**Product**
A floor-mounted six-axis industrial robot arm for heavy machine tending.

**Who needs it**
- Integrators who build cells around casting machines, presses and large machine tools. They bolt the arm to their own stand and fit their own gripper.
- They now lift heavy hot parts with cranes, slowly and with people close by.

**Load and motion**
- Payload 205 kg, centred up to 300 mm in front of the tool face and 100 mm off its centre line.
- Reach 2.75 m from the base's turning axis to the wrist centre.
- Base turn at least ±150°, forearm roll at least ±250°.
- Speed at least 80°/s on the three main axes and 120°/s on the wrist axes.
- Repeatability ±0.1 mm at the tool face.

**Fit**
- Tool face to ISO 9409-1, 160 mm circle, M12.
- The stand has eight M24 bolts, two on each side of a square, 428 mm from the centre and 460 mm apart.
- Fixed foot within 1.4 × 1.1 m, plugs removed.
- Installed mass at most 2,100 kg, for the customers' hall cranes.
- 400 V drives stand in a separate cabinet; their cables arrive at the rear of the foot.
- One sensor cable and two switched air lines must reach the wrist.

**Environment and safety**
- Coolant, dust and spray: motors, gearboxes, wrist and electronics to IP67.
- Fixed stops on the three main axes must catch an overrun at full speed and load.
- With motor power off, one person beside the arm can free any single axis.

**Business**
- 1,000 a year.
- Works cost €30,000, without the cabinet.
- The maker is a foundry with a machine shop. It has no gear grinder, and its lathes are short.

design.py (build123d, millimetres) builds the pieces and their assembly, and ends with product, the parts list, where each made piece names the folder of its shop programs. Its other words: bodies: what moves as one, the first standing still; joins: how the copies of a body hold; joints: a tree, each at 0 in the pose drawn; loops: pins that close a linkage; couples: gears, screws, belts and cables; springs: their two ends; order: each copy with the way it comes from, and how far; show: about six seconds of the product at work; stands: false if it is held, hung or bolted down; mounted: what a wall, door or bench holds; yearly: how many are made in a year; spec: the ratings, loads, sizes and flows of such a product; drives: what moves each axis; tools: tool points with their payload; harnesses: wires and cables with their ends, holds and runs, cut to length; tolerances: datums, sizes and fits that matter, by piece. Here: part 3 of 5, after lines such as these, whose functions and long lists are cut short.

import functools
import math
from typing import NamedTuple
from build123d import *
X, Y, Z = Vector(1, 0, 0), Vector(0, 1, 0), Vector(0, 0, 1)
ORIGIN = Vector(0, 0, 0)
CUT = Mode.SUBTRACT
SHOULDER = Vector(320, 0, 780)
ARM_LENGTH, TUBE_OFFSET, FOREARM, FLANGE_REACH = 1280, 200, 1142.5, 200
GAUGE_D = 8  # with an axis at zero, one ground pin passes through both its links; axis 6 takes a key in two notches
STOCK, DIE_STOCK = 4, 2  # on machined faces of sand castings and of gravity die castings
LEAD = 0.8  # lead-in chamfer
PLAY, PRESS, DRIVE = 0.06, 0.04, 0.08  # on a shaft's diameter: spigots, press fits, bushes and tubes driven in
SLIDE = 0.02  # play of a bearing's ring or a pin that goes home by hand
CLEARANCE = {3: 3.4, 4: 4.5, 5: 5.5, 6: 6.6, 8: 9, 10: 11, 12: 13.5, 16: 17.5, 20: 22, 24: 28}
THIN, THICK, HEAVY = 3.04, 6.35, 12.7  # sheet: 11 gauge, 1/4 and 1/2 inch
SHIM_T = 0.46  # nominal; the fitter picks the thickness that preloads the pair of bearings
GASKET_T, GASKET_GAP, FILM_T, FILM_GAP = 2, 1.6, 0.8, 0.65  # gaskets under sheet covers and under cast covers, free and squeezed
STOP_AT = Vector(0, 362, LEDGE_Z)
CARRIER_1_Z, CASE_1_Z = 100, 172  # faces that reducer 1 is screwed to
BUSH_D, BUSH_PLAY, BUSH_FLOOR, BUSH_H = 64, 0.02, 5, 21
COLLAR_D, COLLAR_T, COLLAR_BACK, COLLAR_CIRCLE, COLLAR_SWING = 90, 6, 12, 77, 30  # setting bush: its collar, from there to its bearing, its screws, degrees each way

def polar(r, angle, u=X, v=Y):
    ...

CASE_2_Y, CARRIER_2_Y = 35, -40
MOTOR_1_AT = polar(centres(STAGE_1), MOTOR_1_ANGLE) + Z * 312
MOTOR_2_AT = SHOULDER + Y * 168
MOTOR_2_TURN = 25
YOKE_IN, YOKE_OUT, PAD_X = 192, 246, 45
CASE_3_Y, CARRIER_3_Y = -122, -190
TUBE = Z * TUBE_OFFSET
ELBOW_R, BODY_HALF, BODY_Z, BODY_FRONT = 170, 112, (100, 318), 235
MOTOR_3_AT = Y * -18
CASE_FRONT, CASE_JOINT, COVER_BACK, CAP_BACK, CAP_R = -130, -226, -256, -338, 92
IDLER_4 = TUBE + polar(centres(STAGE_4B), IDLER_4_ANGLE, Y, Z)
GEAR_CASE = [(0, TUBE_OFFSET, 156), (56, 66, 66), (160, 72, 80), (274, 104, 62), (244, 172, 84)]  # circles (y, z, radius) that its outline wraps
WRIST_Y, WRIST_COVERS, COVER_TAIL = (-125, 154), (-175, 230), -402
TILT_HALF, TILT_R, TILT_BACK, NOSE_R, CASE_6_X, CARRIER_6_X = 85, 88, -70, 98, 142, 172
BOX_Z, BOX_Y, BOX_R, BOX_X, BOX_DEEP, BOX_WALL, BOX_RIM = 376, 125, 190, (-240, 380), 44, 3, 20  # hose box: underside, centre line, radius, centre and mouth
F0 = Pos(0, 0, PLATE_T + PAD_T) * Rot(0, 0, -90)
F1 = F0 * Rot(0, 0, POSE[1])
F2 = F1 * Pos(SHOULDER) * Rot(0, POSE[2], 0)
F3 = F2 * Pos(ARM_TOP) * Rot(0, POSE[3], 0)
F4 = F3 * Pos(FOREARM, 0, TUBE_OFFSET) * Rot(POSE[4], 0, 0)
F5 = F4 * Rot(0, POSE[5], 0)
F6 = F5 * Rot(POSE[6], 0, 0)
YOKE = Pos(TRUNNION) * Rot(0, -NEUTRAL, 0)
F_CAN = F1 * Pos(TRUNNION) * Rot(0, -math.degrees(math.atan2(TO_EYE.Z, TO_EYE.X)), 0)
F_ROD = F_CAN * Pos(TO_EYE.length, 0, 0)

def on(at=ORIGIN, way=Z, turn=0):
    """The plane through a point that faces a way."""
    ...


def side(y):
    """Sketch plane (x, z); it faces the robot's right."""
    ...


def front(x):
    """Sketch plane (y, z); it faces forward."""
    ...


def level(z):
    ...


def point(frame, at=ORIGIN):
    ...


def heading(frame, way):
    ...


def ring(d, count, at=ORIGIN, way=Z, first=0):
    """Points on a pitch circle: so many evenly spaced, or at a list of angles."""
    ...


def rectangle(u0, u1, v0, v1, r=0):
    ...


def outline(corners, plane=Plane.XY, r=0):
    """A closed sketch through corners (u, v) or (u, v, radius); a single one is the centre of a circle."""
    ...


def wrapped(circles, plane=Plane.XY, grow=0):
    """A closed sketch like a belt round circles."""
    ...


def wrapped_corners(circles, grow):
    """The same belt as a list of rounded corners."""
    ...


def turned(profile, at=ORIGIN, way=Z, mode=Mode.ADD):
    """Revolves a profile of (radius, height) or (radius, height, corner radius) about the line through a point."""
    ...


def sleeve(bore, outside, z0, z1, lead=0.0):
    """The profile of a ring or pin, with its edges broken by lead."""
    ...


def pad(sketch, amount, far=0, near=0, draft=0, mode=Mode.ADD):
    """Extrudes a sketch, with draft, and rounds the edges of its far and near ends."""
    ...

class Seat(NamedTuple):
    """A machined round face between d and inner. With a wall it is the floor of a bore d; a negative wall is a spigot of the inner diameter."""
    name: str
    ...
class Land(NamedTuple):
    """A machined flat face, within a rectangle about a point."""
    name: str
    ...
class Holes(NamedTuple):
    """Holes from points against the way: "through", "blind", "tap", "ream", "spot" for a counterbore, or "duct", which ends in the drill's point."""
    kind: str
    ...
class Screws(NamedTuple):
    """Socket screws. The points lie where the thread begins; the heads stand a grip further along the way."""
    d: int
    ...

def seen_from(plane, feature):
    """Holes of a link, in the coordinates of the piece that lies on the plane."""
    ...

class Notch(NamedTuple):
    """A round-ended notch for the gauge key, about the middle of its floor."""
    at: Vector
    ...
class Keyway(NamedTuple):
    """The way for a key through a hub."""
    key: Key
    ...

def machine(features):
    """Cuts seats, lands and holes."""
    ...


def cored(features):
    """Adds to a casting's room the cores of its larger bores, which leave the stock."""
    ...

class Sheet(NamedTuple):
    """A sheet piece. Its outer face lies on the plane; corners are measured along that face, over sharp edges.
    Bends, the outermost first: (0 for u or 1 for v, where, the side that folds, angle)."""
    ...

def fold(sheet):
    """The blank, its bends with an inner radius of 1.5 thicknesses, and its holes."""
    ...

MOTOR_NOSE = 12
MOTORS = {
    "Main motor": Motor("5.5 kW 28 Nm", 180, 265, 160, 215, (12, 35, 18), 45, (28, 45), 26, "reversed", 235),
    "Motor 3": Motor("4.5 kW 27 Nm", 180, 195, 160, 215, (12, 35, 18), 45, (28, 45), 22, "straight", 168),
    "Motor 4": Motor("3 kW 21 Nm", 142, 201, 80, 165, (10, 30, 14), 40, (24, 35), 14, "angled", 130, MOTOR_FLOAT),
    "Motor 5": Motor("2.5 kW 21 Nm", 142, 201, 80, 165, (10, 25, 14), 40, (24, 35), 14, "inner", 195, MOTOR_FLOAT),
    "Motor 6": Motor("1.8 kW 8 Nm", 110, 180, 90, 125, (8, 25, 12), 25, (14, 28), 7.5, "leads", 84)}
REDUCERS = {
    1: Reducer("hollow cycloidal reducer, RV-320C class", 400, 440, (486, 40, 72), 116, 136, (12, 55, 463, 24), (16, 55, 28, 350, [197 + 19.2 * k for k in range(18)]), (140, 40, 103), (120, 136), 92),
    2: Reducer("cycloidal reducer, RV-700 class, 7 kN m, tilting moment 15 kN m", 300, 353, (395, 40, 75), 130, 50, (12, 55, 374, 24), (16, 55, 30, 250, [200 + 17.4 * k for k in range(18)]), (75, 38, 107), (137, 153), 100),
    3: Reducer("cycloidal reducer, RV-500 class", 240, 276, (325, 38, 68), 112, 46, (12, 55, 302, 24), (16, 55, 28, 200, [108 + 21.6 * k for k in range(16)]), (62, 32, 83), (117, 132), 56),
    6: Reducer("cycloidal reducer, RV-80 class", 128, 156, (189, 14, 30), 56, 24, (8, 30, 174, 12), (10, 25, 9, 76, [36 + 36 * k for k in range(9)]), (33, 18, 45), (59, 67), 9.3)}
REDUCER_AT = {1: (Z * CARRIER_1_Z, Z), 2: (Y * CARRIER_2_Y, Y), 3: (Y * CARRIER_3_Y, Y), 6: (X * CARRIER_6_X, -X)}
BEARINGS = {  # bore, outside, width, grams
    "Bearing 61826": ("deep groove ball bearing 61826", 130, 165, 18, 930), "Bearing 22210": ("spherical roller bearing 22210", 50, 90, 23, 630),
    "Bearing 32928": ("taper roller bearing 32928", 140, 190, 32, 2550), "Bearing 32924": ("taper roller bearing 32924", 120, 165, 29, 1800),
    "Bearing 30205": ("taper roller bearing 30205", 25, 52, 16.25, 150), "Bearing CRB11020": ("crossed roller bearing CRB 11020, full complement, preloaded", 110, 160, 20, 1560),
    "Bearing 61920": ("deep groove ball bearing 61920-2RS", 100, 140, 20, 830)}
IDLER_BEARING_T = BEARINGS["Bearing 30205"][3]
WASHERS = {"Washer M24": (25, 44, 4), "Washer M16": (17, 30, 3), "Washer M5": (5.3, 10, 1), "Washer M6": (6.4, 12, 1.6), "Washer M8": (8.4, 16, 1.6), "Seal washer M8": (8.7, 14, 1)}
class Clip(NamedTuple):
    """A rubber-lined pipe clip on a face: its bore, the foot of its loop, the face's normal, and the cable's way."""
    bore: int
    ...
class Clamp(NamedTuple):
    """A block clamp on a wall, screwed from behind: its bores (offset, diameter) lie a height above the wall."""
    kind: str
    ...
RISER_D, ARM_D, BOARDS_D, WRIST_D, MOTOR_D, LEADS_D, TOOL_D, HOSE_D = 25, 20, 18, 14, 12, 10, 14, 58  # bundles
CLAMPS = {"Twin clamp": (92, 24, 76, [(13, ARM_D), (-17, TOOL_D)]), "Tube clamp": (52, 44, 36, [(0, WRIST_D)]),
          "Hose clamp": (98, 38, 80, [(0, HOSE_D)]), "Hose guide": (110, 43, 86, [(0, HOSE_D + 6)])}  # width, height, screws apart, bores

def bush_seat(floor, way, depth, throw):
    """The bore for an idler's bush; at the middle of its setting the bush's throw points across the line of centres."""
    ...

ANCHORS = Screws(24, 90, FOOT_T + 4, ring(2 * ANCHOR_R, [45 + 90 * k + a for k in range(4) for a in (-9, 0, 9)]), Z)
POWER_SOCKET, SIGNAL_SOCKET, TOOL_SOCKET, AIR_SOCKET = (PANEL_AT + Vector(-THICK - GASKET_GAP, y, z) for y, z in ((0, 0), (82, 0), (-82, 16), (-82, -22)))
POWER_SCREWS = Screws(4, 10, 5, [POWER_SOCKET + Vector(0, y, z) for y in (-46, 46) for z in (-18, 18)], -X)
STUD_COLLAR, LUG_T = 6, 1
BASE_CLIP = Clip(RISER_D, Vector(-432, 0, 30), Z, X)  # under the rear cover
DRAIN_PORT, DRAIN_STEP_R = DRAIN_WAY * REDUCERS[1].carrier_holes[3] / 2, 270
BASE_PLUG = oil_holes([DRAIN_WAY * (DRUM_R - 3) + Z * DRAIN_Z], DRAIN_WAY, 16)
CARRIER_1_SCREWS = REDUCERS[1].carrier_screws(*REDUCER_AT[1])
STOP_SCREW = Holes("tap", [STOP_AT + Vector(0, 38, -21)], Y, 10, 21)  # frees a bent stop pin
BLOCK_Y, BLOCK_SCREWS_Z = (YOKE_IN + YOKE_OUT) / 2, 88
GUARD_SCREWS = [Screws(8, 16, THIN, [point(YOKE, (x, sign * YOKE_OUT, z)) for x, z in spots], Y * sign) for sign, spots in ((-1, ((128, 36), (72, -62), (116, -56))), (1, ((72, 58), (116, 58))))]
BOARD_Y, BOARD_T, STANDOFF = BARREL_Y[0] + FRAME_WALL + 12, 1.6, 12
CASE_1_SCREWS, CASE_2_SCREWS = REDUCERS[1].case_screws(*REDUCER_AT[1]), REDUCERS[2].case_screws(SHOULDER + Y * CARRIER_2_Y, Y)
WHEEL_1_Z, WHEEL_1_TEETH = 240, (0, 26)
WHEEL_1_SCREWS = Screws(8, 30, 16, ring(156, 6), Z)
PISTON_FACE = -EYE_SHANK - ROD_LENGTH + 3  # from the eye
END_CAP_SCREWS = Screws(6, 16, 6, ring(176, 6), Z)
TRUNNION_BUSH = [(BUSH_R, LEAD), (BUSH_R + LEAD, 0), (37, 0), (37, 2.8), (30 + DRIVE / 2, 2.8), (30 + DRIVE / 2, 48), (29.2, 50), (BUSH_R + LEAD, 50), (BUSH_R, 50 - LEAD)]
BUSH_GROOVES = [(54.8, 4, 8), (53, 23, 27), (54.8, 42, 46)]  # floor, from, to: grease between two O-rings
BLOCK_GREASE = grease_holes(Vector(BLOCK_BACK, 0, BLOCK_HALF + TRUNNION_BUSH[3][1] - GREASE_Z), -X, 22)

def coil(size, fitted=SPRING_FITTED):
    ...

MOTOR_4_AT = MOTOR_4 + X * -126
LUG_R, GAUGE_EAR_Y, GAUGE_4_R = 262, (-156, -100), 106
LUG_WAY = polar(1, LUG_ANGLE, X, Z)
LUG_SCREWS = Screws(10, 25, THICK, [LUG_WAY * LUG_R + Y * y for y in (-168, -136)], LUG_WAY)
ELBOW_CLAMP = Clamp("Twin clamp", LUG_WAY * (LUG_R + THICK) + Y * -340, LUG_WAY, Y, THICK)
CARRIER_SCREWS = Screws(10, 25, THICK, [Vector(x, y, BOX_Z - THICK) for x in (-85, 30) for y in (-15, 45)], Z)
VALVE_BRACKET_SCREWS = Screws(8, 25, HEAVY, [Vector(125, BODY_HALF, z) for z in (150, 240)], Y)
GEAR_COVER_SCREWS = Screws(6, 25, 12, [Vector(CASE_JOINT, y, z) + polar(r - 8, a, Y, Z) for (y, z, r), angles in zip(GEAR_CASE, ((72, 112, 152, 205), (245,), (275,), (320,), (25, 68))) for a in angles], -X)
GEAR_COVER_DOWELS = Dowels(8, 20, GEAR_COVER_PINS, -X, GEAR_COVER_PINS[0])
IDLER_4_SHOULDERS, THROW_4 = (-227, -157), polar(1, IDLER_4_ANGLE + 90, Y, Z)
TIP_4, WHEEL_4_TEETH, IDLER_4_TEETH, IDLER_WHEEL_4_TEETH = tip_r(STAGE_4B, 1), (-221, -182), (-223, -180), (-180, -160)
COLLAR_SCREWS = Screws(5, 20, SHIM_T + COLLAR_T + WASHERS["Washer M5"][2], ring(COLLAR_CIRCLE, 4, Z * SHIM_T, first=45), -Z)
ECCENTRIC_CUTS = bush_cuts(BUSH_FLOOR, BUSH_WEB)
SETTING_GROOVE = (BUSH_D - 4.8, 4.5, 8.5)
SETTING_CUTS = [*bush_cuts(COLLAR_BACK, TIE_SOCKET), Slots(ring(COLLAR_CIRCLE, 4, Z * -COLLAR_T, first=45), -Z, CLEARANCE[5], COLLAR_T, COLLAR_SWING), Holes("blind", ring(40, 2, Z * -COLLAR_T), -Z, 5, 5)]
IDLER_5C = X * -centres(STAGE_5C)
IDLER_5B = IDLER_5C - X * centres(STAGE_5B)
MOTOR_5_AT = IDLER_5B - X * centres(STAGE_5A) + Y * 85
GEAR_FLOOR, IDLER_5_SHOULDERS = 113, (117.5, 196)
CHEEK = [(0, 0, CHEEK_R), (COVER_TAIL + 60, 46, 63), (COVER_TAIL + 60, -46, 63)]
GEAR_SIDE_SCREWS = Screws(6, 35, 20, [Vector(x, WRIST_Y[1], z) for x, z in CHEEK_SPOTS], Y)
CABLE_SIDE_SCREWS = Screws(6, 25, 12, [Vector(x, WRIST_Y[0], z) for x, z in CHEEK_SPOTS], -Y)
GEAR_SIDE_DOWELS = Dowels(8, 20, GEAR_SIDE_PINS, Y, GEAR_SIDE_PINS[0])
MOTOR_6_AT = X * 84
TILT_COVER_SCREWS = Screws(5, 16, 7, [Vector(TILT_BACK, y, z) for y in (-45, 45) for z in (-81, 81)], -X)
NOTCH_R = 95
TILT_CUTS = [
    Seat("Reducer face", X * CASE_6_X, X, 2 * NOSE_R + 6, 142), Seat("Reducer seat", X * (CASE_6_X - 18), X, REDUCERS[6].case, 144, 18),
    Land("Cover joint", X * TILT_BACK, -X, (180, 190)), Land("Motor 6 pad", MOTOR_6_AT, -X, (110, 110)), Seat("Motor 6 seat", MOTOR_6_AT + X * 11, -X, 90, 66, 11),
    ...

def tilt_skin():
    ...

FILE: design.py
@functools.cache
def tilt_room():
    with BuildPart() as room:
        pad(outline(rectangle(-64, 64, -73, 73, 12), front(TILT_BACK - 10)), 168)
        pad(outline(rectangle(-53, 53, -53, 53, 8), on(MOTOR_6_AT - X * STOCK, X)), 10, mode=CUT)
        turned([(0, 78), (35, 78), (35, 101), (60, 101), (60, 112), (75.5, 112), (75.5, 126), (73, 129), (73, 150), (0, 150)], way=X)
        turned(sleeve(0, 60, -TILT_HALF - 10, TILT_HALF + 10), way=Y)
        cored(TILT_CUTS)
    return room.part


def make_tilt_housing():
    with BuildPart() as housing:
        add(tilt_skin())
        add(tilt_room(), mode=CUT)
        machine(TILT_CUTS)
    return housing.part


FLANGE_T = FLANGE_REACH - CARRIER_6_X
FLANGE_SCREWS = REDUCERS[6].carrier_screws(ORIGIN, -Z)
TOOL_FLANGE = [(0, 0), (64, 0), (64, LEAD - 4), (64 + LEAD, -4), (99, -4), (100, -3), (100, FLANGE_T - 1), (99, FLANGE_T), (50 + LEAD, FLANGE_T), (50, FLANGE_T - LEAD), (50, 9), (0, 9)]
FLANGE_HOLES = [FLANGE_SCREWS.through(), Holes("ream", [p + Z * 9 for p in REDUCERS[6].dowel(ORIGIN, -Z).points], Z, 8, 11),
                Holes("tap", ring(160, list(range(120, 450, 30)), Z * FLANGE_T), Z, 12, 22), Holes("ream", ring(160, [90], Z * FLANGE_T), Z, 12, 14)]  # ISO 9409-1-160-11-M12
FLANGE_GAUGE = Notch(Vector(0, NOTCH_R, 6), Y, Z, 30, 5)


def make_tool_flange():
    with BuildPart() as flange:
        turned(TOOL_FLANGE)
        machine([*FLANGE_HOLES, FLANGE_GAUGE])
    return flange.part

# ================================================================ Covers: gravity die castings on z = 0, the crown up; those that hold bearings lie metal to metal
class Cover(NamedTuple):
    """circles: what the outline wraps; a flange, and a crown that stands in from it by a margin."""
    circles: list
    flange: float
    margin: float
    height: float
    wall: float
    edge: float
    cuts: list
    bosses: list = ()  # (x, y, diameter, z of its face) on the inside
    ribs: list = ()  # (from, to, z of its edge) on the inside
    humps: list = ()  # (circles, from z, to z, edge radius) on the outside
    crown: float = 0  # its thickness, where that is more than the wall

    def sketch(self, z, inset):
        return wrapped(self.circles, level(z), -inset) if len(self.circles) > 1 else outline(wrapped_corners(self.circles, -inset), level(z))

    def gasket(self):
        in_flange = [cut for cut in self.cuts if isinstance(cut, Holes) and cut.points[0].Z < self.flange + 1]
        holes = [Holes("through", [Vector(p.X, p.Y, FILM_T) for p in cut.points], Z, cut.d + 0.4, FILM_T) for cut in in_flange]
        return Sheet(Plane.XY, FILM_T, wrapped_corners(self.circles, -0.2), holes, windows=[wrapped_corners(self.circles, -self.margin - 2)])

    def skin(self):
        with BuildPart() as skin:
            pad(self.sketch(-DIE_STOCK, 0), self.flange + DIE_STOCK, far=1.5, draft=2)
            pad(self.sketch(self.flange - 1, self.margin), self.height - self.flange + 1, far=self.edge, draft=3)
            for circles, z0, z1, edge in self.humps:
                pad(wrapped(circles, level(z0)), z1 - z0, far=edge, draft=3)
        return skin.part

    def room(self):
        with BuildPart() as room:
            pad(self.sketch(-DIE_STOCK - 1, self.margin + self.wall - 0.6), self.height - (self.crown or self.wall) + DIE_STOCK + 1, far=max(self.edge - self.wall, 2), draft=3)
            for x, y, d, z in self.bosses:
                cored_r = max(d / 2 - 22, 0)
                turned([(cored_r * 1.06, z), (d / 2, z, 2), (d / 2 + 2, self.height), (cored_r * 0.94, self.height)], Vector(x, y), mode=CUT)
            for a, b, z in self.ribs:
                pad(wrapped([(*a, 7), (*b, 7)], level(self.height)), z - self.height, far=2, draft=3, mode=CUT)
        return room.part

    def part(self):
        with BuildPart() as cover:
            add(self.skin())
            add(self.room(), mode=CUT)
            machine(self.cuts)
        return cover.part


def joint_face(x, y, *size, gap=FILM_GAP):
    return Land("Joint", Vector(x, y, gap), -Z, size)


def motor_cover(motor, height):
    half, corner = motor.side / 2 - 30, motor.side * 0.22 - 12
    circles = [(*tuple(Vector(half, y).rotate(Axis.Z, a))[:2], 30) for a in (0, 90, 180, 270) for y in (-corner, corner)]
    return Cover(circles, 5, 20, height, 4, 6, [joint_face(0, 0, 200, 200), motor.cover_screws()._replace(points=[Vector(p.X, p.Y) for p in motor.cover_screws().points]).through()])


GEAR_COVER_AT = Plane(TUBE + X * CASE_JOINT, x_dir=-Y, z_dir=-X)
CAP_AT = Plane(TUBE + X * COVER_BACK, x_dir=-Y, z_dir=-X)
GEAR_SIDE_AT, CABLE_SIDE_AT, TILT_COVER_AT = on(Y * WRIST_Y[1], Y), on(Y * WRIST_Y[0], -Y), on(X * TILT_BACK, -X)
CAP_SCREWS = Screws(6, 20, 8, ring(2 * CAP_R + 18, 4, CAP_AT.origin, -X, 45), -X)
CAP_ENTRY = Vector(-6 - CAP_R, 0, 52)
WRIST_CLAMP = Clamp("Hose clamp", Vector(-50, WRIST_COVERS[0], -30), -Y, polar(1, 25, X, Z), 6, sealed=True)
LID = CASE_JOINT - COVER_BACK
SHIM_FLOOR_4, SHIM_FLOOR_5 = (z + IDLER_BEARING_T + COLLAR_BACK - SHIM_T for z in (CASE_JOINT - IDLER_4_SHOULDERS[0], IDLER_5_SHOULDERS[1] - WRIST_Y[1]))  # under the collars, in the gear covers
IDLER_ON_LID = GEAR_COVER_AT.to_local_coords(IDLER_4 + X * CASE_JOINT)
BOSS_D, BOSS_Z, LID_PAD = BUSH_D + 36, 44, LID + 6


def setting_seat(floor, throw, boss, top):
    """The bore through a cover for a setting bush, the recess for its collar, the lead-in for its O-ring, and its screws."""
    bore = bush_seat(floor + Z, -Z, floor.Z + 1 - boss, throw)
    centre = bore.at - Z
    screws = COLLAR_SCREWS._replace(points=[Plane(centre, x_dir=throw).from_local_coords((p.X, p.Y)) for p in COLLAR_SCREWS.points], way=Z)
    return [bore, Seat("Collar recess", centre, Z, COLLAR_D + 1, 0, top - floor.Z), Seat("Lead-in", centre - Z * 1.5, Z, BUSH_D + 0.2, BUSH_D + 0.2, 1.5), screws.tapped()]


LID_BUSH = setting_seat(IDLER_ON_LID + Z * SHIM_FLOOR_4, Vector(-THROW_4.Y, THROW_4.Z), 0, LID_PAD)
SIDE_BUSHES = [setting_seat(at + Z * SHIM_FLOOR_5, -Y, BOSS_Z, WRIST_COVERS[1] - WRIST_Y[1]) for at in (IDLER_5C, IDLER_5B)]


def spokes(centre, z, *ends):
    """Ribs from a bush's boss, each to an angle and a radius."""
    return [(*(tuple(centre + polar(r, angle))[:2] for r in (BOSS_D / 2, reach)), z) for angle, reach in ends]


GEAR_COVER = Cover([(-y, z - TUBE_OFFSET, r) for y, z, r in GEAR_CASE[::-1]], 12, 17, LID, 7, 12, [
    joint_face(-90, -25, 520, 390, gap=0), *LID_BUSH,
    Seat("Seal seat", Z * (LID - 8), Z, 80, 0, 8), Seat("Tube bore", Z * 13, Z, 66, 0, LID - 21),
    *[seen_from(GEAR_COVER_AT, holes) for holes in (GEAR_COVER_SCREWS.through(), GEAR_COVER_DOWELS.reamed(-1)._replace(depth=14), CAP_SCREWS.tapped())]],
    [(IDLER_ON_LID.X, IDLER_ON_LID.Y, BOSS_D, -DIE_STOCK), (0, 0, 96, 14), *[(p.X, p.Y, 18, 6) for p in ring(2 * CAP_R + 18, 4, first=45)]],
    spokes(IDLER_ON_LID, 3, (112, 152), (190, 168), (270, 114), (335, 172)), [([(-160, 16, 34), (-186, -110, 34), (-124, -136, 38), (-130, -80, 36)], LID - 2, LID + 6, 5)])
CABLE_CAP = Cover([(0, 0, CAP_R + 17)], 8, 17, COVER_BACK - CAP_BACK, 5, 12, [
    joint_face(0, 0, 230, 230), seen_from(CAP_AT, CAP_SCREWS.through()), Holes("spot", [CAP_ENTRY - X * 3], -X, 36, 3), Holes("tap", [CAP_ENTRY], -X, 25, 18, 1.5)],
    humps=[([(x - CAP_R, y, 6) for x, y in ((8, 20), (-4, 19), (-4, -19), (8, -20))], 7, 76, 4)])
GEAR_SIDE = Cover(CHEEK, GEAR_SIDE_SCREWS.grip, 16, WRIST_COVERS[1] - WRIST_Y[1], 7, 22, [
    joint_face(-145, 0, 540, 250, gap=0), Seat("Wheel room", Z * 13, -Z, 195, 170, 13), *SIDE_BUSHES[0], *SIDE_BUSHES[1],
    *[seen_from(GEAR_SIDE_AT, holes) for holes in (GEAR_SIDE_SCREWS.through(), GEAR_SIDE_DOWELS.reamed(-1)._replace(depth=14))]],
    [(at.X, 0, BOSS_D, BOSS_Z) for at in (IDLER_5B, IDLER_5C)],
    [*spokes(IDLER_5C, BOSS_Z + 2, (0, 206), (60, 104), (120, 102), (180, 55), (240, 102), (300, 104)), *spokes(IDLER_5B, BOSS_Z + 2, (90, 88), (270, 88))], crown=10)
CABLE_SIDE = Cover(CHEEK, 12, 16, WRIST_Y[0] - WRIST_COVERS[0], 6, 18, [joint_face(-145, 0, 540, 250), *[seen_from(CABLE_SIDE_AT, s.through()) for s in (CABLE_SIDE_SCREWS, WRIST_CLAMP.screws)]])
TILT_COVER = Cover([(x * 59, y * 64, 24) for x, y in ((1, 1), (-1, 1), (-1, -1), (1, -1))], 7, 13, 38, 4, 8, [joint_face(0, 0, 180, 190), seen_from(TILT_COVER_AT, TILT_COVER_SCREWS.through())])
END_CAP = Cover([(0, 0, 98)], 6, 22, 22, 5, 12, [joint_face(0, 0, 210, 210), END_CAP_SCREWS.through()])
MAIN_MOTOR_COVER, WRIST_MOTOR_COVER = motor_cover(MOTORS["Main motor"], 20), motor_cover(MOTORS["Motor 4"], 14)


def make_gear_cover():
    return GEAR_COVER.part()


def make_cable_cap():
    return CABLE_CAP.part()


def make_wrist_gear_cover():
    return GEAR_SIDE.part()


def make_wrist_cable_cover():
    return CABLE_SIDE.part()


def make_tilt_cover():
    return TILT_COVER.part()


def make_end_cap():
    return END_CAP.part()


def make_main_motor_cover():
    return MAIN_MOTOR_COVER.part()


def make_wrist_motor_cover():
    return WRIST_MOTOR_COVER.part()


def make_cable_cap_gasket():
    return fold(CABLE_CAP.gasket())


def make_wrist_cover_gasket():
    return fold(CABLE_SIDE.gasket())


def make_tilt_cover_gasket():
    return fold(TILT_COVER.gasket())


def make_end_cap_gasket():
    return fold(END_CAP.gasket())


def make_main_motor_cover_gasket():
    return fold(MAIN_MOTOR_COVER.gasket())


def make_wrist_motor_cover_gasket():
    return fold(WRIST_MOTOR_COVER.gasket())


# ================================================================ Dress pack
GUARD_Y, GUARD_KNEE, BRIDGE_Z, BRIDGE_X = YOKE_OUT + THIN, 132, 224, (56, 132)
GUARD_SLOPE = (BRIDGE_Z - GUARD_KNEE) / math.sin(math.radians(30))
GUARD_FOLDS = (GUARD_KNEE, GUARD_KNEE + GUARD_SLOPE, GUARD_KNEE + GUARD_SLOPE * (1 - math.cos(math.radians(30))) + 2 * GUARD_Y)
BRIDGE_CLIPS = [Clip(TOOL_D, point(YOKE, at), heading(YOKE, way), heading(YOKE, along)) for at, way, along in (
    ((88, 20, BRIDGE_Z), Z, -Y), (Vector(88, -GUARD_Y, GUARD_KNEE) + polar(110, 30, Y, Z), polar(1, 120, Y, Z), polar(-1, 30, Y, Z)))]
GUARD = Sheet(Plane(point(YOKE, Y * -GUARD_Y), x_dir=heading(YOKE, Z), z_dir=Y), THIN, [
    (104, -22, 12), (0, -26, 30), (-104, 26, 30), (-150, 130, 24), (-70, 226, 24), (6, 256, 12), (104, BRIDGE_X[1], 12),
    (GUARD_FOLDS[2] + 184, BRIDGE_X[1], 8), (GUARD_FOLDS[2] + 184, BRIDGE_X[0], 8), (104, BRIDGE_X[0], 8)],
    [*[s.through() for s in GUARD_SCREWS], *[Holes("through", c.screw.points, c.way, CLEARANCE[8], THIN) for c in BRIDGE_CLIPS]], [(0, GUARD_FOLDS[2], 1, 90), (0, GUARD_FOLDS[1], 1, 30), (0, GUARD_FOLDS[0], 1, 60)], broken=(0, 1))
CABLE_BRACKET = Sheet(Plane(LUG_WAY * LUG_R, x_dir=Y, z_dir=LUG_WAY), THICK, [(-121, -26, 8), (-121, 26, 8), (-300, 49, 30), (-358, 49, 8), (-358, -49, 8), (-300, -49, 30)], [LUG_SCREWS.through(), ELBOW_CLAMP.screws.through()])
VALVE_AT = Vector(175, BODY_HALF, -190)
VALVE_SCREWS = Screws(6, 25, HEAVY, [VALVE_AT + Vector(x, 0, z) for x in (-45, 45) for z in (-60, 60)], Y)
VALVE_BRACKET = Sheet(side(BODY_HALF + HEAVY), HEAVY, [(102, 258, 8), (102, -272, 10), (248, -272, 10), (248, -110, 30), (150, 60, 30), (150, 258, 8)], [VALVE_BRACKET_SCREWS.through(), VALVE_SCREWS.through()], broken=(0, 1))
SHIELD_Y, SHIELD_T, WASHER_T = 450, THIN, WASHERS["Washer M6"][2]
SHIELD_SCREWS = Screws(6, 10, SHIELD_T, [Vector(x, SHIELD_Y, BOX_Z - z) for x in (-90, 36) for z in (26, 56)], Y)
HOSE_LANE = 108
BOX_CLAMP = Clamp("Hose clamp", Vector(BOX_X[1] - 30, BOX_Y + HOSE_LANE, BOX_Z + BOX_WALL), Z, -X, BOX_WALL)
BOX_GUIDE = Clamp("Hose guide", Vector(BOX_X[1] - 15, BOX_Y - HOSE_LANE, BOX_Z + BOX_WALL), Z, X, BOX_WALL)  # the hose slides in it, clear of the trimmed edges
# The hose is clamped in a slider, which two springs on rods push back against the rear guide
SLIDE_ROD, SLIDE_APART, SLIDE_STROKE, BLOCK_T = (10, 520), 88, 280, 30
REAR_GUIDE = BOX_GUIDE._replace(at=BOX_GUIDE.at - X * (SLIDE_ROD[1] - BLOCK_T))
SLIDER_AT = REAR_GUIDE.centre() + X * BLOCK_T
RETURN_SPRING, RETURN_FITTED = (1.8, 20, 60, 520), SLIDE_ROD[1] - 3 * BLOCK_T  # the pair pulls 53 to 220 N
BOX_SCREWS = Screws(6, 12, BOX_WALL + WASHER_T, [Vector(x, y, BOX_Z) for x in (-85, 30) for y in (85, 205)], Z)
BOX_CARRIER = Sheet(Plane(Z * BOX_Z, x_dir=Y, z_dir=-Z), THICK, rectangle(-36, SHIELD_Y + 70, -106, 52, 10), [CARRIER_SCREWS.through(), BOX_SCREWS.tapped(9), SHIELD_SCREWS.tapped(9)], [(0, SHIELD_Y, 1, 90)], broken=(0, 1))
SHIELD = Sheet(side(SHIELD_Y + SHIELD_T), SHIELD_T, [(70, 480, 8), (-446, 480, 8), (-446, 201, 4), (-329, 201, 1), (-329, 86, 4), (70, 86, 8)], [SHIELD_SCREWS.through()], [(0, -340, -1, 90), (1, 190, -1, 90)], broken=(0, 1))
RIM_Z = BOX_Z + BOX_DEEP
RIM_SCREWS = Screws(6, 16, 2 * BOX_WALL + WASHER_T, [*ring(2 * BOX_R + BOX_RIM, [90, 150, 210, 270], Z * -BOX_WALL), *[Vector(x, y * (BOX_R + BOX_RIM / 2), -BOX_WALL) for x in (300, 590) for y in (1, -1)]], Z)
BOX_AT = Plane((BOX_X[0], BOX_Y, RIM_Z))
BOX_UNDER = Plane(BOX_AT.origin, x_dir=X, z_dir=-Z)
BOX_LID_HOLES = [RIM_SCREWS.through(-WASHER_T)]
BOX_TRAY_HOLES = [*BOX_LID_HOLES, *[Holes("through", [Vector(p.X - BOX_X[0], BOX_Y - p.Y, BOX_DEEP) for p in s.points], Z, d, BOX_WALL)
                                   for s, d in ((CARRIER_SCREWS, 20), (BOX_SCREWS, CLEARANCE[6]), *[(clamp.screws, CLEARANCE[8]) for clamp in (BOX_CLAMP, BOX_GUIDE, REAR_GUIDE)])]]


def box_plan(grow, z):
    length = BOX_X[1] - BOX_X[0] + 10
    return wrapped([(0, 0, BOX_R), (length, 40 - BOX_R, 40), (length, BOX_R - 40, 40)], level(z), grow)


def box_dome(wall):
    """The hose box's outer shape, or with a wall the room in it; it runs on past the mouth."""
    with BuildPart() as dome:
        pad(box_plan(-wall, -1), BOX_DEEP + 1 - wall, far=24 - wall, draft=5)
    return dome.part


def box_shell(holes):
    with BuildPart() as shell:
        extrude(box_plan(BOX_RIM, 0), BOX_WALL, dir=Z)
        add(box_dome(0))
        add(box_dome(BOX_WALL), mode=CUT)
        split(bisect_by=level(0))
        split(bisect_by=front(BOX_X[1] - BOX_X[0]), keep=Keep.BOTTOM)
        machine(holes)
    return shell.part


def make_hose_box_tray():
    return box_shell(BOX_TRAY_HOLES)


def make_hose_box_lid():
    return box_shell(BOX_LID_HOLES)


def make_return_spring():
    return coil(RETURN_SPRING, RETURN_FITTED)


def make_cable_guard():
    return fold(GUARD)


def make_cable_bracket():
    return fold(CABLE_BRACKET)


def make_valve_bracket():
    return fold(VALVE_BRACKET)


def make_box_carrier():
    return fold(BOX_CARRIER)


def make_hose_shield():
    return fold(SHIELD)


# ================================================================ Bought parts
def motor_zones(motor):
    """Radius of the room inside, and where the stator, the brake and the resolver lie."""
    brake = motor.length - 62
    return motor.side / 2 - 10, (24, brake - 4), (brake, brake + 32), (motor.length - 24, motor.length - 4)


def make_motor_housing(name):
    motor = MOTORS[name]
    half, corner = motor.side / 2, motor.side * 0.22
    inside, stator, brake, resolver = motor_zones(motor)
    with BuildPart() as housing:
        pad(outline(rectangle(-half, half, -half, half, motor.side / 10)), motor.screw[2])
        pad(outline([tuple(Vector(half, y).rotate(Axis.Z, a))[:2] for a in (0, 90, 180, 270) for y in (-corner, corner)], r=8), motor.length)
        turned([(0, -10), (motor.spigot / 2 - 1, -10), ((motor.spigot - motor.play) / 2, -9), ((motor.spigot - motor.play) / 2, 0), (0, 0)])
        turned(sleeve(motor.spigot - 4.8, motor.spigot + 2, -7, -3), mode=CUT)
        for (mouth, out), d in zip(motor.mouths(), (26, 20)):
            if motor.sockets in ("inner", "leads"):
                pad(outline(rectangle(-7, 7, -11, 11), on(mouth, out)), -12)
            else:
                turned(sleeve(0, d, -24 if motor.sockets == "straight" else -38, 0, 1), mouth, out)
            if motor.sockets in ("angled", "reversed"):
                turned(sleeve(0, d - 2, -24, 0), Vector(mouth.X, mouth.Y, motor.socket_z), X)
        shaft = motor.shaft / 2 + 0.03
        turned([(0, -11), (shaft, -11), (shaft, stator[0]), (inside, stator[0]), (inside, brake[1]), (30, brake[1]), (30, motor.length), (0, motor.length)], mode=CUT)
        machine([motor.screws(ORIGIN, Z).through(), motor.cover_screws().tapped()])
    return housing.part


def make_motor_stator(name):
    inside, (z0, z1), _, _ = motor_zones(MOTORS[name])
    with BuildPart() as stator:  # laminations between two winding heads
        turned([(inside * 0.6, z0 + 18), (inside * 0.68, z0 + 18), (inside * 0.68, z0 + 2, 4), (inside - 4, z0 + 2, 4), (inside - 4, z0 + 18), (inside, z0 + 18),
                (inside, z1 - 16), (inside - 4, z1 - 16), (inside - 4, z1, 4), (inside * 0.68, z1, 4), (inside * 0.68, z1 - 16), (inside * 0.6, z1 - 16)])
    return stator.part


def make_motor_rotor(name):
    motor = MOTORS[name]
    inside, (z0, z1), _, resolver = motor_zones(motor)
    shaft, magnets, bore, foot = motor.shaft / 2, inside * 0.6 - 0.8, motor.shank[0] / 2, motor.shank[1] - MOTOR_NOSE
    with BuildPart() as rotor:
        turned([(0, foot), (bore, foot), (bore, LEAD - MOTOR_NOSE), (bore + LEAD, -MOTOR_NOSE), (shaft, -MOTOR_NOSE), (shaft, z0 + 0.1), (shaft + 4, z0 + 0.1), (shaft + 4, z0 + 18),
                (magnets, z0 + 18), (magnets, z1 - 16), (10, z1 - 16), (10, resolver[1]), (0, resolver[1])])
        machine([Keyway(motor.key(), -MOTOR_NOSE, foot)])
    return rotor.part


def make_motor_brake(name):
    inside, _, (z0, z1), _ = motor_zones(MOTORS[name])
    with BuildPart() as brake:  # end plate, friction disc, magnet body
        turned([(10.03, z0), (inside - 3, z0), (inside - 3, z0 + 4), (inside - 12, z0 + 4), (inside - 12, z0 + 9), (inside, z0 + 9), (inside, z1), (10.03, z1)])
    return brake.part


def make_motor_resolver(name):
    with BuildPart() as resolver:
        turned(sleeve(20.4, 60, *motor_zones(MOTORS[name])[3]))
    return resolver.part


def reducer_zones(reducer):
    """Where the two cycloid discs lie, and the middle of the O-ring's groove."""
    return (round(reducer.length * 0.36), round(reducer.length * 0.74)), reducer.flange[2] + min(12, reducer.length / 7)


def make_reducer_case(axis):
    reducer = REDUCERS[axis]
    (flange, z0, z1), r, inside = reducer.flange, (reducer.case - PLAY) / 2, reducer.carrier / 2 + 0.02
    discs, groove = reducer_zones(reducer)
    end = 2 * groove - z1
    with BuildPart() as case:
        turned([(inside, 9), (r, 9), (r, z0), (flange / 2, z0), (flange / 2, z1), (r, z1), (r, end - 1), (r - 1, end), (r - 7, end), (r - 7, reducer.length),
                (inside, reducer.length), (inside, discs[1] - 0.05), (inside - 6, discs[1] - 0.05), (inside - 6, discs[0] + 0.05), (inside, discs[0] + 0.05)])
        turned(sleeve(reducer.case - 4.8, reducer.case + 2, groove - 2, groove + 2), mode=CUT)
        machine([reducer.case_screws().through()])
    return case.part


def reducer_posts(reducer, grow=0):
    for p in ring(2 * reducer.crank[0] + 12, 3, first=60):
        turned(sleeve(0, reducer.crank[1] + 6 + grow, 30 - grow * 9 if reducer.length > 60 else 19 - grow * 9, reducer.length - 2), p, mode=CUT if grow else Mode.ADD)


def make_reducer_carrier(axis):
    reducer = REDUCERS[axis]
    discs = reducer_zones(reducer)[0]
    with BuildPart() as carrier:  # output flange and hold flange, tied by three posts
        turned(sleeve(reducer.hollow, reducer.carrier - PLAY, 0, discs[0], 1))
        turned(sleeve(reducer.hollow, reducer.carrier - PLAY, discs[1], reducer.length, 1))
        turned(sleeve(110.4 if axis == 1 else 0, reducer.hollow + 4, 2, 10))  # seal cap
        if axis == 1:
            turned(sleeve(100, 114.9, 4, 8), mode=CUT)  # for the O-ring on the cable tube
            turned([(0, 0), (9.7, 0), (9.7, 2.3), (5, 2.3), (5, discs[0]), (0, discs[0])], DRAIN_PORT, mode=CUT)
        reducer_posts(reducer)
        machine([Holes("blind", ring(2 * reducer.crank[0], 3, Z * reducer.length), Z, reducer.crank[1], reducer.length - discs[0]), reducer.carrier_screws().tapped(), reducer.dowel().reamed(-1)])
    return carrier.part


def make_reducer_discs(axis):
    reducer = REDUCERS[axis]
    z0, z1 = reducer_zones(reducer)[0]
    with BuildPart() as discs:  # two, thrown to opposite sides; their lobes are left plain
        for throw, low, high in ((1.5, z0 + 0.5, (z0 + z1) / 2), (-1.5, (z0 + z1) / 2, z1 - 0.5)):
            turned(sleeve(reducer.hollow + 4, reducer.carrier - 16, low, high), X * throw)
        reducer_posts(reducer, 4)
        machine([Holes("through", ring(2 * reducer.crank[0], 3, Z * z1), Z, reducer.crank[1], z1 - z0)])
    return discs.part


def make_reducer_crank(axis):
    reducer = REDUCERS[axis]
    with BuildPart() as crank:
        turned(sleeve(0, reducer.crank[1], reducer_zones(reducer)[0][0], reducer.spur[0]))
        turned(sleeve(0, reducer.crank[2], *reducer.spur, 1))
    return crank.part


INPUT_REACH = {2: MOTOR_2_AT.Y - CARRIER_2_Y, 3: MOTOR_3_AT.Y - CARRIER_3_Y, 6: CARRIER_6_X - MOTOR_6_AT.X}


def make_reducer_input(axis):
    reducer = REDUCERS[axis]
    sun = 2 * reducer.crank[0] - reducer.crank[2] - 1
    with BuildPart() as sun_gear:
        if axis == 1:
            top = WHEEL_1_Z - CARRIER_1_Z
            turned([(58, 96), (67.97, 96), (67.97, 116.1), (sun / 2, 116.1), (sun / 2, top), (65.005, top), (65.005, top + 49), (64, top + 50), (58, top + 50)])
            machine([WHEEL_1_SCREWS._replace(points=ring(156, 6, Z * top)).tapped()])
        else:
            motor = MOTORS["Motor 6" if axis == 6 else "Main motor"]
            shank, deep = motor.shank
            turned(sleeve(0, sun, reducer.spur[0] - 1, reducer.spur[1] + 1, 1))
            turned(sleeve(0, shank + PRESS, reducer.spur[0], INPUT_REACH[axis] - MOTOR_NOSE + deep, LEAD))
            machine([motor.key(flange=INPUT_REACH[axis])])
    return sun_gear.part


def make_bearing_ring(name, outer):  # the rings meet where the rollers run
    title, bore, outside, width, _ = BEARINGS[name]
    middle = (bore + outside) / 2
    with BuildPart() as race:
        turned(sleeve(middle + 0.04, outside, 0, width, 0.6) if outer else sleeve(bore, middle - 0.04, 0, width, 0.6))
        for z in (0, width - 1.5):  # rollers and cage stand back from the faces
            turned(sleeve(middle - (outside - bore) / 7, middle + (outside - bore) / 7, z, z + 1.5), mode=CUT)
        if title.startswith(("deep groove", "spherical")):  # balls or barrel rollers hold the outer ring on the inner one
            with Locations(Z * width / 2):
                Torus(middle / 2, width / 4 + 0.04 * outer, mode=CUT if outer else Mode.ADD)
    return race.part


def make_lip_seal(bore, outside, width):
    a, b = bore / 2, outside / 2
    with BuildPart() as seal:
        turned([(a + 1, 0), (b, 0), (b, width), (b - 1.6, width), (b - 1.6, 2), (a + 2.6, 2), (a + 2, width - 1.5), (a + 0.8, width - 1.5), (a - 0.2, width - 3)])
    return seal.part


def make_o_ring(bore):
    with BuildPart() as o_ring:
        Torus(bore / 2 + 1.5, 1.5)
    return o_ring.part


def hexagon(across, z0, z1, mode=Mode.ADD):
    with BuildSketch(level(z0)) as flats:
        RegularPolygon(across / 2, 6, major_radius=False)
    extrude(flats.sketch, z1 - z0, dir=Z, mode=mode)


def make_screw(d, length):  # ISO 4762
    head, key = {3: (5.5, 2.5), 4: (7, 3), 5: (8.5, 4), 6: (10, 5), 8: (13, 6), 10: (16, 8), 12: (18, 10), 16: (24, 14)}[d]
    with BuildPart() as screw:
        turned([(0, -length), (d / 2 - 0.5, -length), (d / 2, 0.5 - length), (d / 2, 0), (head / 2, 0), (head / 2, 0.9 * d), (head / 2 - 0.09 * d, d), (0, d)])
        hexagon(key, 0.45 * d, d, CUT)
    return screw.part


def make_anchor_bolt():  # ISO 4017
    with BuildPart() as bolt:
        turned(sleeve(0, ANCHORS.d, -ANCHORS.length, 1, 0.6))
        hexagon(36, 0, 15)
    return bolt.part


def make_washer(bore, outside, thickness):
    with BuildPart() as washer:
        turned(sleeve(bore, outside, 0, thickness))
    return washer.part


def make_lock_nut(d):  # ISO 7040
    across, flats, height = {6: (10, 5.2, 7), 8: (13, 6.8, 9.2)}[d]
    with BuildPart() as nut:
        hexagon(across, 0, flats)
        turned(sleeve(0, across - 0.7, 1, height, 0.7))
        turned(sleeve(0, d, 0, height), mode=CUT)
    return nut.part


def make_set_screw():  # ISO 4026
    with BuildPart() as screw:
        turned(sleeve(0, 10, -16, 0, 0.6))
        hexagon(5, -6, 0, CUT)
    return screw.part


def make_pin(d, z0, z1, lead=LEAD):
    with BuildPart() as pin:
        turned(sleeve(0, d, z0, z1, lead))
    return pin.part


def make_diamond_pin(d, length, land):
    head, middle = d - SLIDE, length / 2
    edge = Vector(land / 2, math.sqrt(head ** 2 - land ** 2) / 2)
    tip = edge.X + edge.Y * math.tan(math.radians(30))
    with BuildPart() as pin:
        turned(sleeve(0, d, 0, middle - 0.5, LEAD))
        turned(sleeve(0, d - 3, middle - 1, middle + 1))
        turned(sleeve(0, head, middle + 0.5, length, LEAD))
        for sign in (1, -1):  # four flats at 30 degrees leave two lands on the head
            out = edge + polar(1, 120)
            extrude(outline([(sign * x, y) for x, y in ((tip, 0), (out.X, -out.Y), (d, -out.Y), (d, out.Y), (out.X, out.Y))], level(middle)), middle, dir=Z, mode=CUT)
    return pin.part


def make_standoff():
    with BuildPart() as standoff:
        hexagon(5.5, 0, STANDOFF)
        turned(sleeve(0, 3, -6, 0))
        turned(sleeve(0, 3, STANDOFF - 7, STANDOFF), mode=CUT)
    return standoff.part


def make_earth_stud():
    with BuildPart() as stud:
        turned(sleeve(0, 8, -11, 24, 0.5))
        hexagon(13, 0, STUD_COLLAR)
    return stud.part


def make_oil_plug():  # DIN 906
    with BuildPart() as plug:
        turned(sleeve(0, 16, -10, 0, 0.6))
        hexagon(8, -5, 0, CUT)
    return plug.part


def make_gauge_plug():
    with BuildPart() as plug:
        turned([(0, -8), (GAUGE_D / 2 - 0.5, -8), (GAUGE_D / 2 + 0.7, -5), (GAUGE_D / 2 + 0.7, 0), (6, 0), (6, 3, 1), (0, 3)])
    return plug.part


def make_grease_nipple():  # DIN 71412 A
    with BuildPart() as nipple:
        turned([(0, -5), (4, -5), (4, 1), (2.4, 4), (2.4, 6), (3.25, 7.5), (2, 10), (0, 10)])
        hexagon(9, 0.5, 3.5)
    return nipple.part


def make_clip(bore):  # DIN 3016
    with BuildPart() as clip:
        turned(sleeve(0, bore + 6, -10, 10), Z * (bore / 2 + 3), X)
        pad(outline([(-10, 0), (10, 0), (10, bore / 2 + 25, 8), (-10, bore / 2 + 25, 8)]), 3)
        turned(sleeve(0, bore, -11, 11), Z * (bore / 2 + 3), X, CUT)
        machine([Clip(bore, ORIGIN, Z, X).screw.through()])
    return clip.part


def make_clamp(kind):  # its two halves and its steel nut plate are one block
    (width, height, _, bores), flare = CLAMPS[kind], 4 if kind == "Hose guide" else 2
    with BuildPart() as clamp:
        pad(outline([(-width / 2, 0), (width / 2, 0), (width / 2, height + bores[0][1] / 2 + 6, 12), (-width / 2, height + bores[0][1] / 2 + 6, 12)], front(-15)), 30)
        for offset, d in bores:
            turned([(0, -15), (d / 2 + flare, -15), (d / 2, 2 * flare - 15, 3 * flare), (d / 2, 15 - 2 * flare, 3 * flare), (d / 2 + flare, 15), (0, 15)], Vector(0, offset, height), X, CUT)
        machine([Clamp(kind, ORIGIN, Z, X, 0).screws.tapped(16)])
        if kind == "Hose guide":
            machine([Holes("through", [Vector(BLOCK_T / 2, sign * SLIDE_APART / 2, height) for sign in (1, -1)], X, SLIDE_ROD[0] - PRESS, BLOCK_T)])
    return clamp.part


def make_hose_slider():  # its two halves are one block
    with BuildPart() as slider:
        pad(wrapped([(SLIDE_APART / 2, 0, 11), (0, 8, 26), (-SLIDE_APART / 2, 0, 11), (0, -8, 26)], level(-BLOCK_T / 2)), BLOCK_T)
        turned(sleeve(0, HOSE_D + 11, -BLOCK_T / 2, BLOCK_T / 2))
        machine([Holes("through", [Z * BLOCK_T / 2], Z, HOSE_D, BLOCK_T), Holes("through", ring(SLIDE_APART, 2, Z * BLOCK_T / 2), Z, SLIDE_ROD[0] + 0.3, BLOCK_T)])
    return slider.part


def make_gland(bore, thread, length):
    with BuildPart() as gland:
        turned([(0, -length), (thread / 2, -length), (thread / 2, 18, 5), (0, 18)])
        hexagon(thread + 5, 0, 4)
        hexagon(thread + 4, 6, 13)
        turned(sleeve(0, bore, -length, 18), mode=CUT)
    return gland.part


BUTTON_DEEP = 22


def make_brake_button():
    with BuildPart() as button:  # its cap lies 3 below the rim of its guard
        turned([(0, -BUTTON_DEEP), (7, -BUTTON_DEEP), (7, -12), (8, -12), (8, 0), (14, 0), (14, 9, 1), (11.5, 9), (11, 3), (7, 3), (7, 6, 1.5), (0, 6)])
    return button.part


def make_power_socket():
    with BuildPart() as socket:
        pad(outline(rectangle(-52, 52, -28, 28, 4)), 5)
        pad(outline(rectangle(-38, 38, -23, 23, 4), level(-8)), 38)
        pad(outline(rectangle(-34, 34, -19, 19, 3), level(18)), 12, mode=CUT)
        pad(outline(rectangle(34, 47, -6, 6, 3), level(-8)), 10)  # terminal of the leading earth contact and the shell
        machine([Holes("through", [on(POWER_SOCKET, -X).to_local_coords(p) for p in POWER_SCREWS.heads()], Z, CLEARANCE[4], 5)])
    return socket.part


def make_round_socket(d):
    with BuildPart() as socket:
        turned([(0, -12), (d / 2, -12), (d / 2, 0), (d / 2 + 3, 0), (d / 2 + 3, 3), (d / 2 - 1, 3), (d / 2 - 1, 20), (d / 2 - 3, 20), (d / 2 - 3, 8), (0, 8)])
    return socket.part


def make_socket_nut(d):
    with BuildPart() as nut:
        hexagon(d + 5, 0, 4)
        turned(sleeve(0, d, 0, 4), mode=CUT)
    return nut.part


def make_battery():
    with BuildPart() as battery:
        pad(outline(rectangle(-39, 39, -10, 10, 4)), 2)
        pad(outline(rectangle(-26, 26, -24, 24, 4)), 20, far=3)
        machine([Holes("through", [Vector(x, 0, 2) for x in (-33, 33)], Z, CLEARANCE[4], 2)])
    return battery.part


ISLAND_PORTS = {"bus": (Vector(30, 90, 15), Y), "air": (Vector(0, 90, 15), Y), "sensors": (Vector(76, -28, 15), X), "grip": (Vector(76, 0, 15), X), "let go": (Vector(76, 28, 15), X)}


def make_valve_island():
    with BuildPart() as island:
        pad(outline(rectangle(-66, 66, -80, 80, 5)), 30, far=2)
        for y in range(-56, 57, 28):  # five valves, each with its coil
            pad(outline(rectangle(-58, 30, y - 12, y + 12, 2), level(30)), 36, far=1.5)
            turned(sleeve(0, 22, 30, 62, 2), Vector(0, y, 48), X)
            turned(sleeve(0, 9, 66, 72, 1), Vector(-30, y))
        for mouth, out in ISLAND_PORTS.values():
            turned(sleeve(0, 12, -12, 0, 0.5), mouth, out)
        machine([seen_from(on(VALVE_AT, -Y), VALVE_SCREWS.tapped())])
    return island.part


# ================================================================ Assembly: each copy's link, body and place, in the order of fitting
LINKS = {"base": F0, "frame": F1, "lower arm": F2, "elbow": F3, "wrist": F4, "tilt": F5, "flange": F6, "balancer": F_CAN, "balancer rod": F_ROD, "hose slider": F3}

SPINNERS = {  # body: the link that carries it, a point of its axis, the axis
    "centre gear": ("frame", ORIGIN, Z), "rotor 1": ("frame", MOTOR_1_AT, Z), "rotor 2": ("frame", MOTOR_2_AT, Y), "rotor 3": ("elbow", MOTOR_3_AT, Y),
    "idler 4": ("elbow", IDLER_4 + X * IDLER_4_TEETH[1], X), "rotor 4": ("elbow", MOTOR_4_AT, X),
    "idler 5c": ("wrist", IDLER_5C + Y * GEAR_FLOOR, Y), "idler 5b": ("wrist", IDLER_5B + Y * GEAR_FLOOR, Y), "rotor 5": ("wrist", MOTOR_5_AT, Y), "rotor 6": ("tilt", MOTOR_6_AT, X)}
PLACES, BODIES, JOINS, NAMED = {}, {body: [] for body in (*LINKS, *SPINNERS)}, [], {}


def frame_of(body):
    return LINKS[SPINNERS[body][0] if body in SPINNERS else body]


def copy_of(piece, body, plane=Plane.XY, tag=None):
    PLACES.setdefault(piece, []).append(frame_of(body) * plane.location)
    name = NAMED[tag] = f"{piece}-{len(PLACES[piece])}"
    BODIES[body].append(name)
    return name


def brought(names, body, way, travel):
    return {"put": list(names), "from": tuple(heading(frame_of(body), way)), "travel": travel}


def put(piece, body, planes=Plane.XY, way=Z, travel=100, pressed=None, tag=None):
    names = [copy_of(piece, body, plane, tag) for plane in (planes if isinstance(planes, list) else [planes])]
    JOINS.extend([name, pressed, "press"] for name in names if pressed)
    return brought(names, body, way, travel)


def group(name, steps, body, way, travel):
    return [{"group": name, "steps": steps}, brought(["@" + name], body, way, travel)]


def screw_in(screws, body, plane=Plane.XY, kind="Screw"):
    way = heading(plane.location, screws.way)
    return put(f"{kind} M{screws.d}x{screws.length}", body, [on(plane.from_local_coords(p), way) for p in screws.heads()], way, screws.length + 5)


def with_washers(washer, screws, body, plane=Plane.XY):
    way = heading(plane.location, screws.way)
    return [put(washer, body, [on(plane.from_local_coords(p), way) for p in screws.heads(-WASHERS[washer][2])], way, 60), screw_in(screws, body, plane)]


def dampers(stops, body):
    return [step for stop in stops for step in (put(stop.damper.name, body, stop.seat, stop.seat.z_dir, 30), *with_washers("Washer M8", stop.damper.screws(), body, stop.seat))]


def gasket(cover, body, plane):
    return put(cover + " gasket", body, plane, plane.z_dir, 60)


def dowel_in(dowels, body, into, sign=1, plane=Plane.XY):
    """A diamond pin is pressed in with its lands square to the line from the pivot."""
    way, names = heading(plane.location, dowels.way) * sign, []
    for p in dowels.points:
        foot = plane.from_local_coords(p) - way * dowels.length / 2
        if dowels.pivot is None or dowels.pivot == p:
            names.append(copy_of("Dowel" if dowels.d == 8 else f"Dowel {dowels.d}", body, on(foot, way)))
        else:
            names.append(copy_of("Diamond pin", body, Plane(foot, x_dir=heading(plane.location, p - dowels.pivot), z_dir=way)))
    JOINS.extend([name, into, "press"] for name in names)
    return brought(names, body, way, 30)


def key_in(key, body, plane, shaft):
    return put("Key {}x{}x{}".format(*key.size), body, Plane(plane.location * key.floor.location), plane.x_dir, 30, shaft)


def o_ring(bore, body, plane):
    return {"put": [copy_of(f"O-ring {bore}", body, plane)], "in_place": "opened"}


def nipple_in(holes, body, plane):
    way = heading(plane.location, holes[0].way)
    return put("Grease nipple", body, on(plane.from_local_coords(holes[0].points[0]), way), way, 15)


def plug_in(plugs, body):
    return [put("Oil plug", body, [on(p, holes.way) for p in holes.points], holes.way, 20) for holes in plugs]


def bearing(name, plane, way, outer, inner):
    """outer and inner: the body of that ring, and the copy that it is pressed in or on, if it doesn't slide."""
    rings = [copy_of(f"{name} {which} ring", body, plane) for which, (body, _) in (("outer", outer), ("inner", inner))]
    PLACES[f"{name} inner ring"][-1] = PLACES[f"{name} outer ring"][-1]
    JOINS.extend([copy, seat, "press"] for copy, (_, seat) in zip(rings, (outer, inner)) if seat)
    return brought(rings, outer[0], way, 150)


def bush_with_bearing(piece, seat, plane, key, body):
    return [put(piece, body, plane, tag="bush"),
            bearing("Bearing 30205", on(plane.from_local_coords(seat.at), plane.z_dir), plane.z_dir, (body, NAMED["bush"]), (f"idler {key}", f"Idler shaft {key}-1"))]


def inner_bush(seat, throw, key, body):
    """The eccentric bush slides into the housing with its bearing, and the tie is stood in it."""
    back = Plane(seat.at, x_dir=throw, z_dir=seat.way)
    return [*group(f"eccentric bush {key}", bush_with_bearing("Eccentric bush", ECCENTRIC_CUTS[0], back, key, body), body, seat.way, 120), put(f"Bush tie {key[0]}", body, back, seat.way, 120)]


def outer_bush(cuts, cover, throw, key, body):
    """Shim and setting bush go into the closed gearbox from outside."""
    collar = Plane(cover.from_local_coords(cuts[1].at + Z * SHIM_T), x_dir=throw, z_dir=-cover.z_dir)
    bush = [*bush_with_bearing("Setting bush", SETTING_CUTS[0], collar, key, body), o_ring(BUSH_D - 5, body, collar.offset(sum(SETTING_GROOVE[1:]) / 2))]
    return [put("Idler shim", body, collar, cover.z_dir, 30), *group(f"setting bush {key}", bush, body, cover.z_dir, 50), *with_washers("Washer M5", COLLAR_SCREWS, body, collar)]


def idler(name, plane, key, wheel_from):
    """Shaft, key and wheel; the wheel is shrunk on hot."""
    body, shaft = f"idler {name}", f"Idler shaft {name}"
    return [put(shaft, body, plane), key_in(key, body, plane, shaft + "-1"), put(f"Idler wheel {name}", body, plane, wheel_from, 50, shaft + "-1")]


def seal(bore, body, plane, way, into):
    return put(f"Lip seal {bore:.0f}", body, plane, way, 150, into)


def clip_on(clip, body):
    return [put(f"Pipe clip {clip.bore}", body, clip.plane, clip.way, 30, tag=clip), screw_in(clip.screw, body)]


def clamp_on(clamp, body, *path, plane=Plane.XY):
    name = copy_of(clamp.kind, body, Plane(plane.location * clamp.plane.location), clamp)
    screws = with_washers("Seal washer M8", clamp.screws, body, plane) if clamp.sealed else [screw_in(clamp.screws, body, plane)]
    return [{"put": [name], "path": [tuple(heading(frame_of(body), move)) for move in path]}, *screws]


def in_turn(screws, body, plane):
    return [screw_in(screws._replace(points=screws.points[k:k + 3]), body, plane) for k in range(0, len(screws.points), 3)]


MOTOR_PLACES = {  # axis: motor, link, flange face
    1: ("Main motor", "frame", on(MOTOR_1_AT, Z, 90)), 2: ("Main motor", "frame", on(MOTOR_2_AT, Y, MOTOR_2_TURN + 90)), 3: ("Motor 3", "elbow", on(MOTOR_3_AT, Y)),
    4: ("Motor 4", "elbow", on(MOTOR_4_AT, X, 90)), 5: ("Motor 5", "wrist", on(MOTOR_5_AT, -Y, 180)), 6: ("Motor 6", "tilt", on(MOTOR_6_AT, -X, 180))}


def motor(axis, gear_plane):
    """A motor with its O-ring, its cover and its keyed pinion or input gear, built on the bench, slid into mesh and screwed on."""
    name, body, plane = MOTOR_PLACES[axis]
    size, way, rotor = MOTORS[name], plane.z_dir, f"rotor {axis}"
    pinion, key = (f"Reducer {axis} input gear", size.key(flange=INPUT_REACH[axis])) if axis in INPUT_REACH else (f"Pinion {axis}", size.key(-1))
    places = {"rotor": (rotor, Plane(plane.origin, x_dir=gear_plane.x_dir, z_dir=way))}
    steps = [{"put": [copy_of(f"{name} {part}", *places.get(part, (body, plane)), (part, axis)) for part in ("housing", "stator", "rotor", "brake", "resolver")]},
             o_ring(size.spigot - 5, body, plane.offset(-5)),
             *group(f"pinion {axis}", [put(pinion, rotor, gear_plane, pressed=NAMED["rotor", axis]), key_in(key, rotor, gear_plane, pinion + "-1")], rotor, -way, 60)]  # the press bears on the rotor's rear end
    if axis < 6:
        cover = "Main motor cover" if axis < 4 else "Wrist motor cover"
        steps += [gasket(cover, body, plane.offset(size.length)), put(cover, body, plane.offset(size.length), way, 30), screw_in(size.cover_screws(), body, plane)]
    return [*group(f"motor {axis}", steps, body, way, 260), screw_in(size.screws(ORIGIN, Z), body, plane)]


def case_plane(axis):
    return on(REDUCER_AT[axis][0] + SHOULDER * (axis == 2), REDUCER_AT[axis][1])


def reducer(axis, plane, case_body, carrier_body):
    """A reducer and its O-ring; the plane is its output face, on the link of its carrier."""
    names = [copy_of(f"Reducer {axis} carrier", carrier_body, plane), copy_of(f"Reducer {axis} discs", carrier_body, plane),
             *[copy_of(f"Reducer {axis} crank", carrier_body, plane.shift_origin(plane.from_local_coords(p))) for p in ring(2 * REDUCERS[axis].crank[0], 3)]]
    names.append(copy_of(f"Reducer {axis} case", case_body, case_plane(axis)))
    return [{"put": names}, o_ring(REDUCERS[axis].case - 5, case_body, case_plane(axis).offset(reducer_zones(REDUCERS[axis])[1]))]


def trunnion_block(sign):
    block, bush = (Plane(YOKE * plane.location) for plane in (Plane(Y * sign * BLOCK_Y, x_dir=X, z_dir=Y * -sign), on(Y * sign * (YOKE_IN - TRUNNION_BUSH[3][1]), Y * sign)))
    return [put("Trunnion block", "frame", block, tag="block"), put("Trunnion bush", "frame", bush, Y * -sign, 60, NAMED["block"]),
            *[o_ring(49, "frame", bush.offset((z0 + z1) / 2)) for _, z0, z1 in BUSH_GROOVES[::2]], nipple_in(BLOCK_GREASE, "frame", block)]


def meshed(stage, line, wheel=0):
    """How far a pinion is turned to mesh with its turned wheel; line: the angle from the wheel to the pinion."""
    return line + 180 - (0.5 - (line - wheel) * stage[2] / 360) * 360 / stage[1]


ALONG_Y = on(ORIGIN, Y)
TUBE_AXIS = on(X * -FOREARM, X)
EYE_AT = Plane(ORIGIN, x_dir=X, z_dir=-Y)
PISTON_AT = on(X * (PISTON_FACE - 3), X)
SOCKETS = {"Signal socket": (SIGNAL_SOCKET, 25), "Tool socket": (TOOL_SOCKET, 25), "Air bulkhead": (AIR_SOCKET, 16)}

AXIS_1_STEPS = [
    put("Base", "base"), put("Cable tube 1", "base", level(80), Z, 120, "Base-1"), dowel_in(REDUCERS[1].dowel(*REDUCER_AT[1]), "base", "Base-1"),
    *group("frame", [
        put("Frame", "frame"), seal(110, "frame", on(Z * 306.5, -Z), -Z, "Frame-1"),
        *group("reducer 1", [*reducer(1, on(*REDUCER_AT[1]), "frame", "base"), o_ring(109, "base", level(CARRIER_1_Z + 6)), put("O-ring 13", "base", on(DRAIN_PORT + Z * (CARRIER_1_Z + 1.15)), -Z, 20),
                             *group("centre gear", [  # its bearing is pressed on at the bench, and slides into the frame
                                 put("Reducer 1 input gear", "centre gear", case_plane(1)), put("Wheel 1", "centre gear", level(WHEEL_1_Z)), screw_in(WHEEL_1_SCREWS, "centre gear", level(WHEEL_1_Z)),
                                 bearing("Bearing 61826", level(272), Z, ("frame", None), ("centre gear", "Reducer 1 input gear-1"))], "frame", Z, 60)], "frame", -Z, 150),
        screw_in(CASE_1_SCREWS, "frame")], "frame", Z, 260),
    screw_in(CARRIER_1_SCREWS, "base"), *plug_in([BASE_PLUG], "base"), *clip_on(BASE_CLIP, "base"), put("Stop pin", "base", on(STOP_AT - Z * 48), Z, 70),
    put("Set screw", "base", on(STOP_SCREW.points[0] - Y * (2 + PLAY / 2), Y), Y, 25)]

FOOT_STEPS = [
    put("Floor plate", "base"), put("Foot pad", "base", [on(turn=90 * k) for k in range(4)], Z, 20), *group("axis 1", AXIS_1_STEPS, "base", Z, 100),
    *[{"put": [copy_of(piece, "base", on(p)) for p in ANCHORS.heads(under)[k:k + 3]], "path": [(0, 0, lift), tuple(heading(F0, ANCHORS.points[k + 1].normalized()) * 700)]}
      for piece, under, lift in (("Washer M24", -4, 20), ("Anchor bolt", 0, 100)) for k in range(0, 12, 3)]]
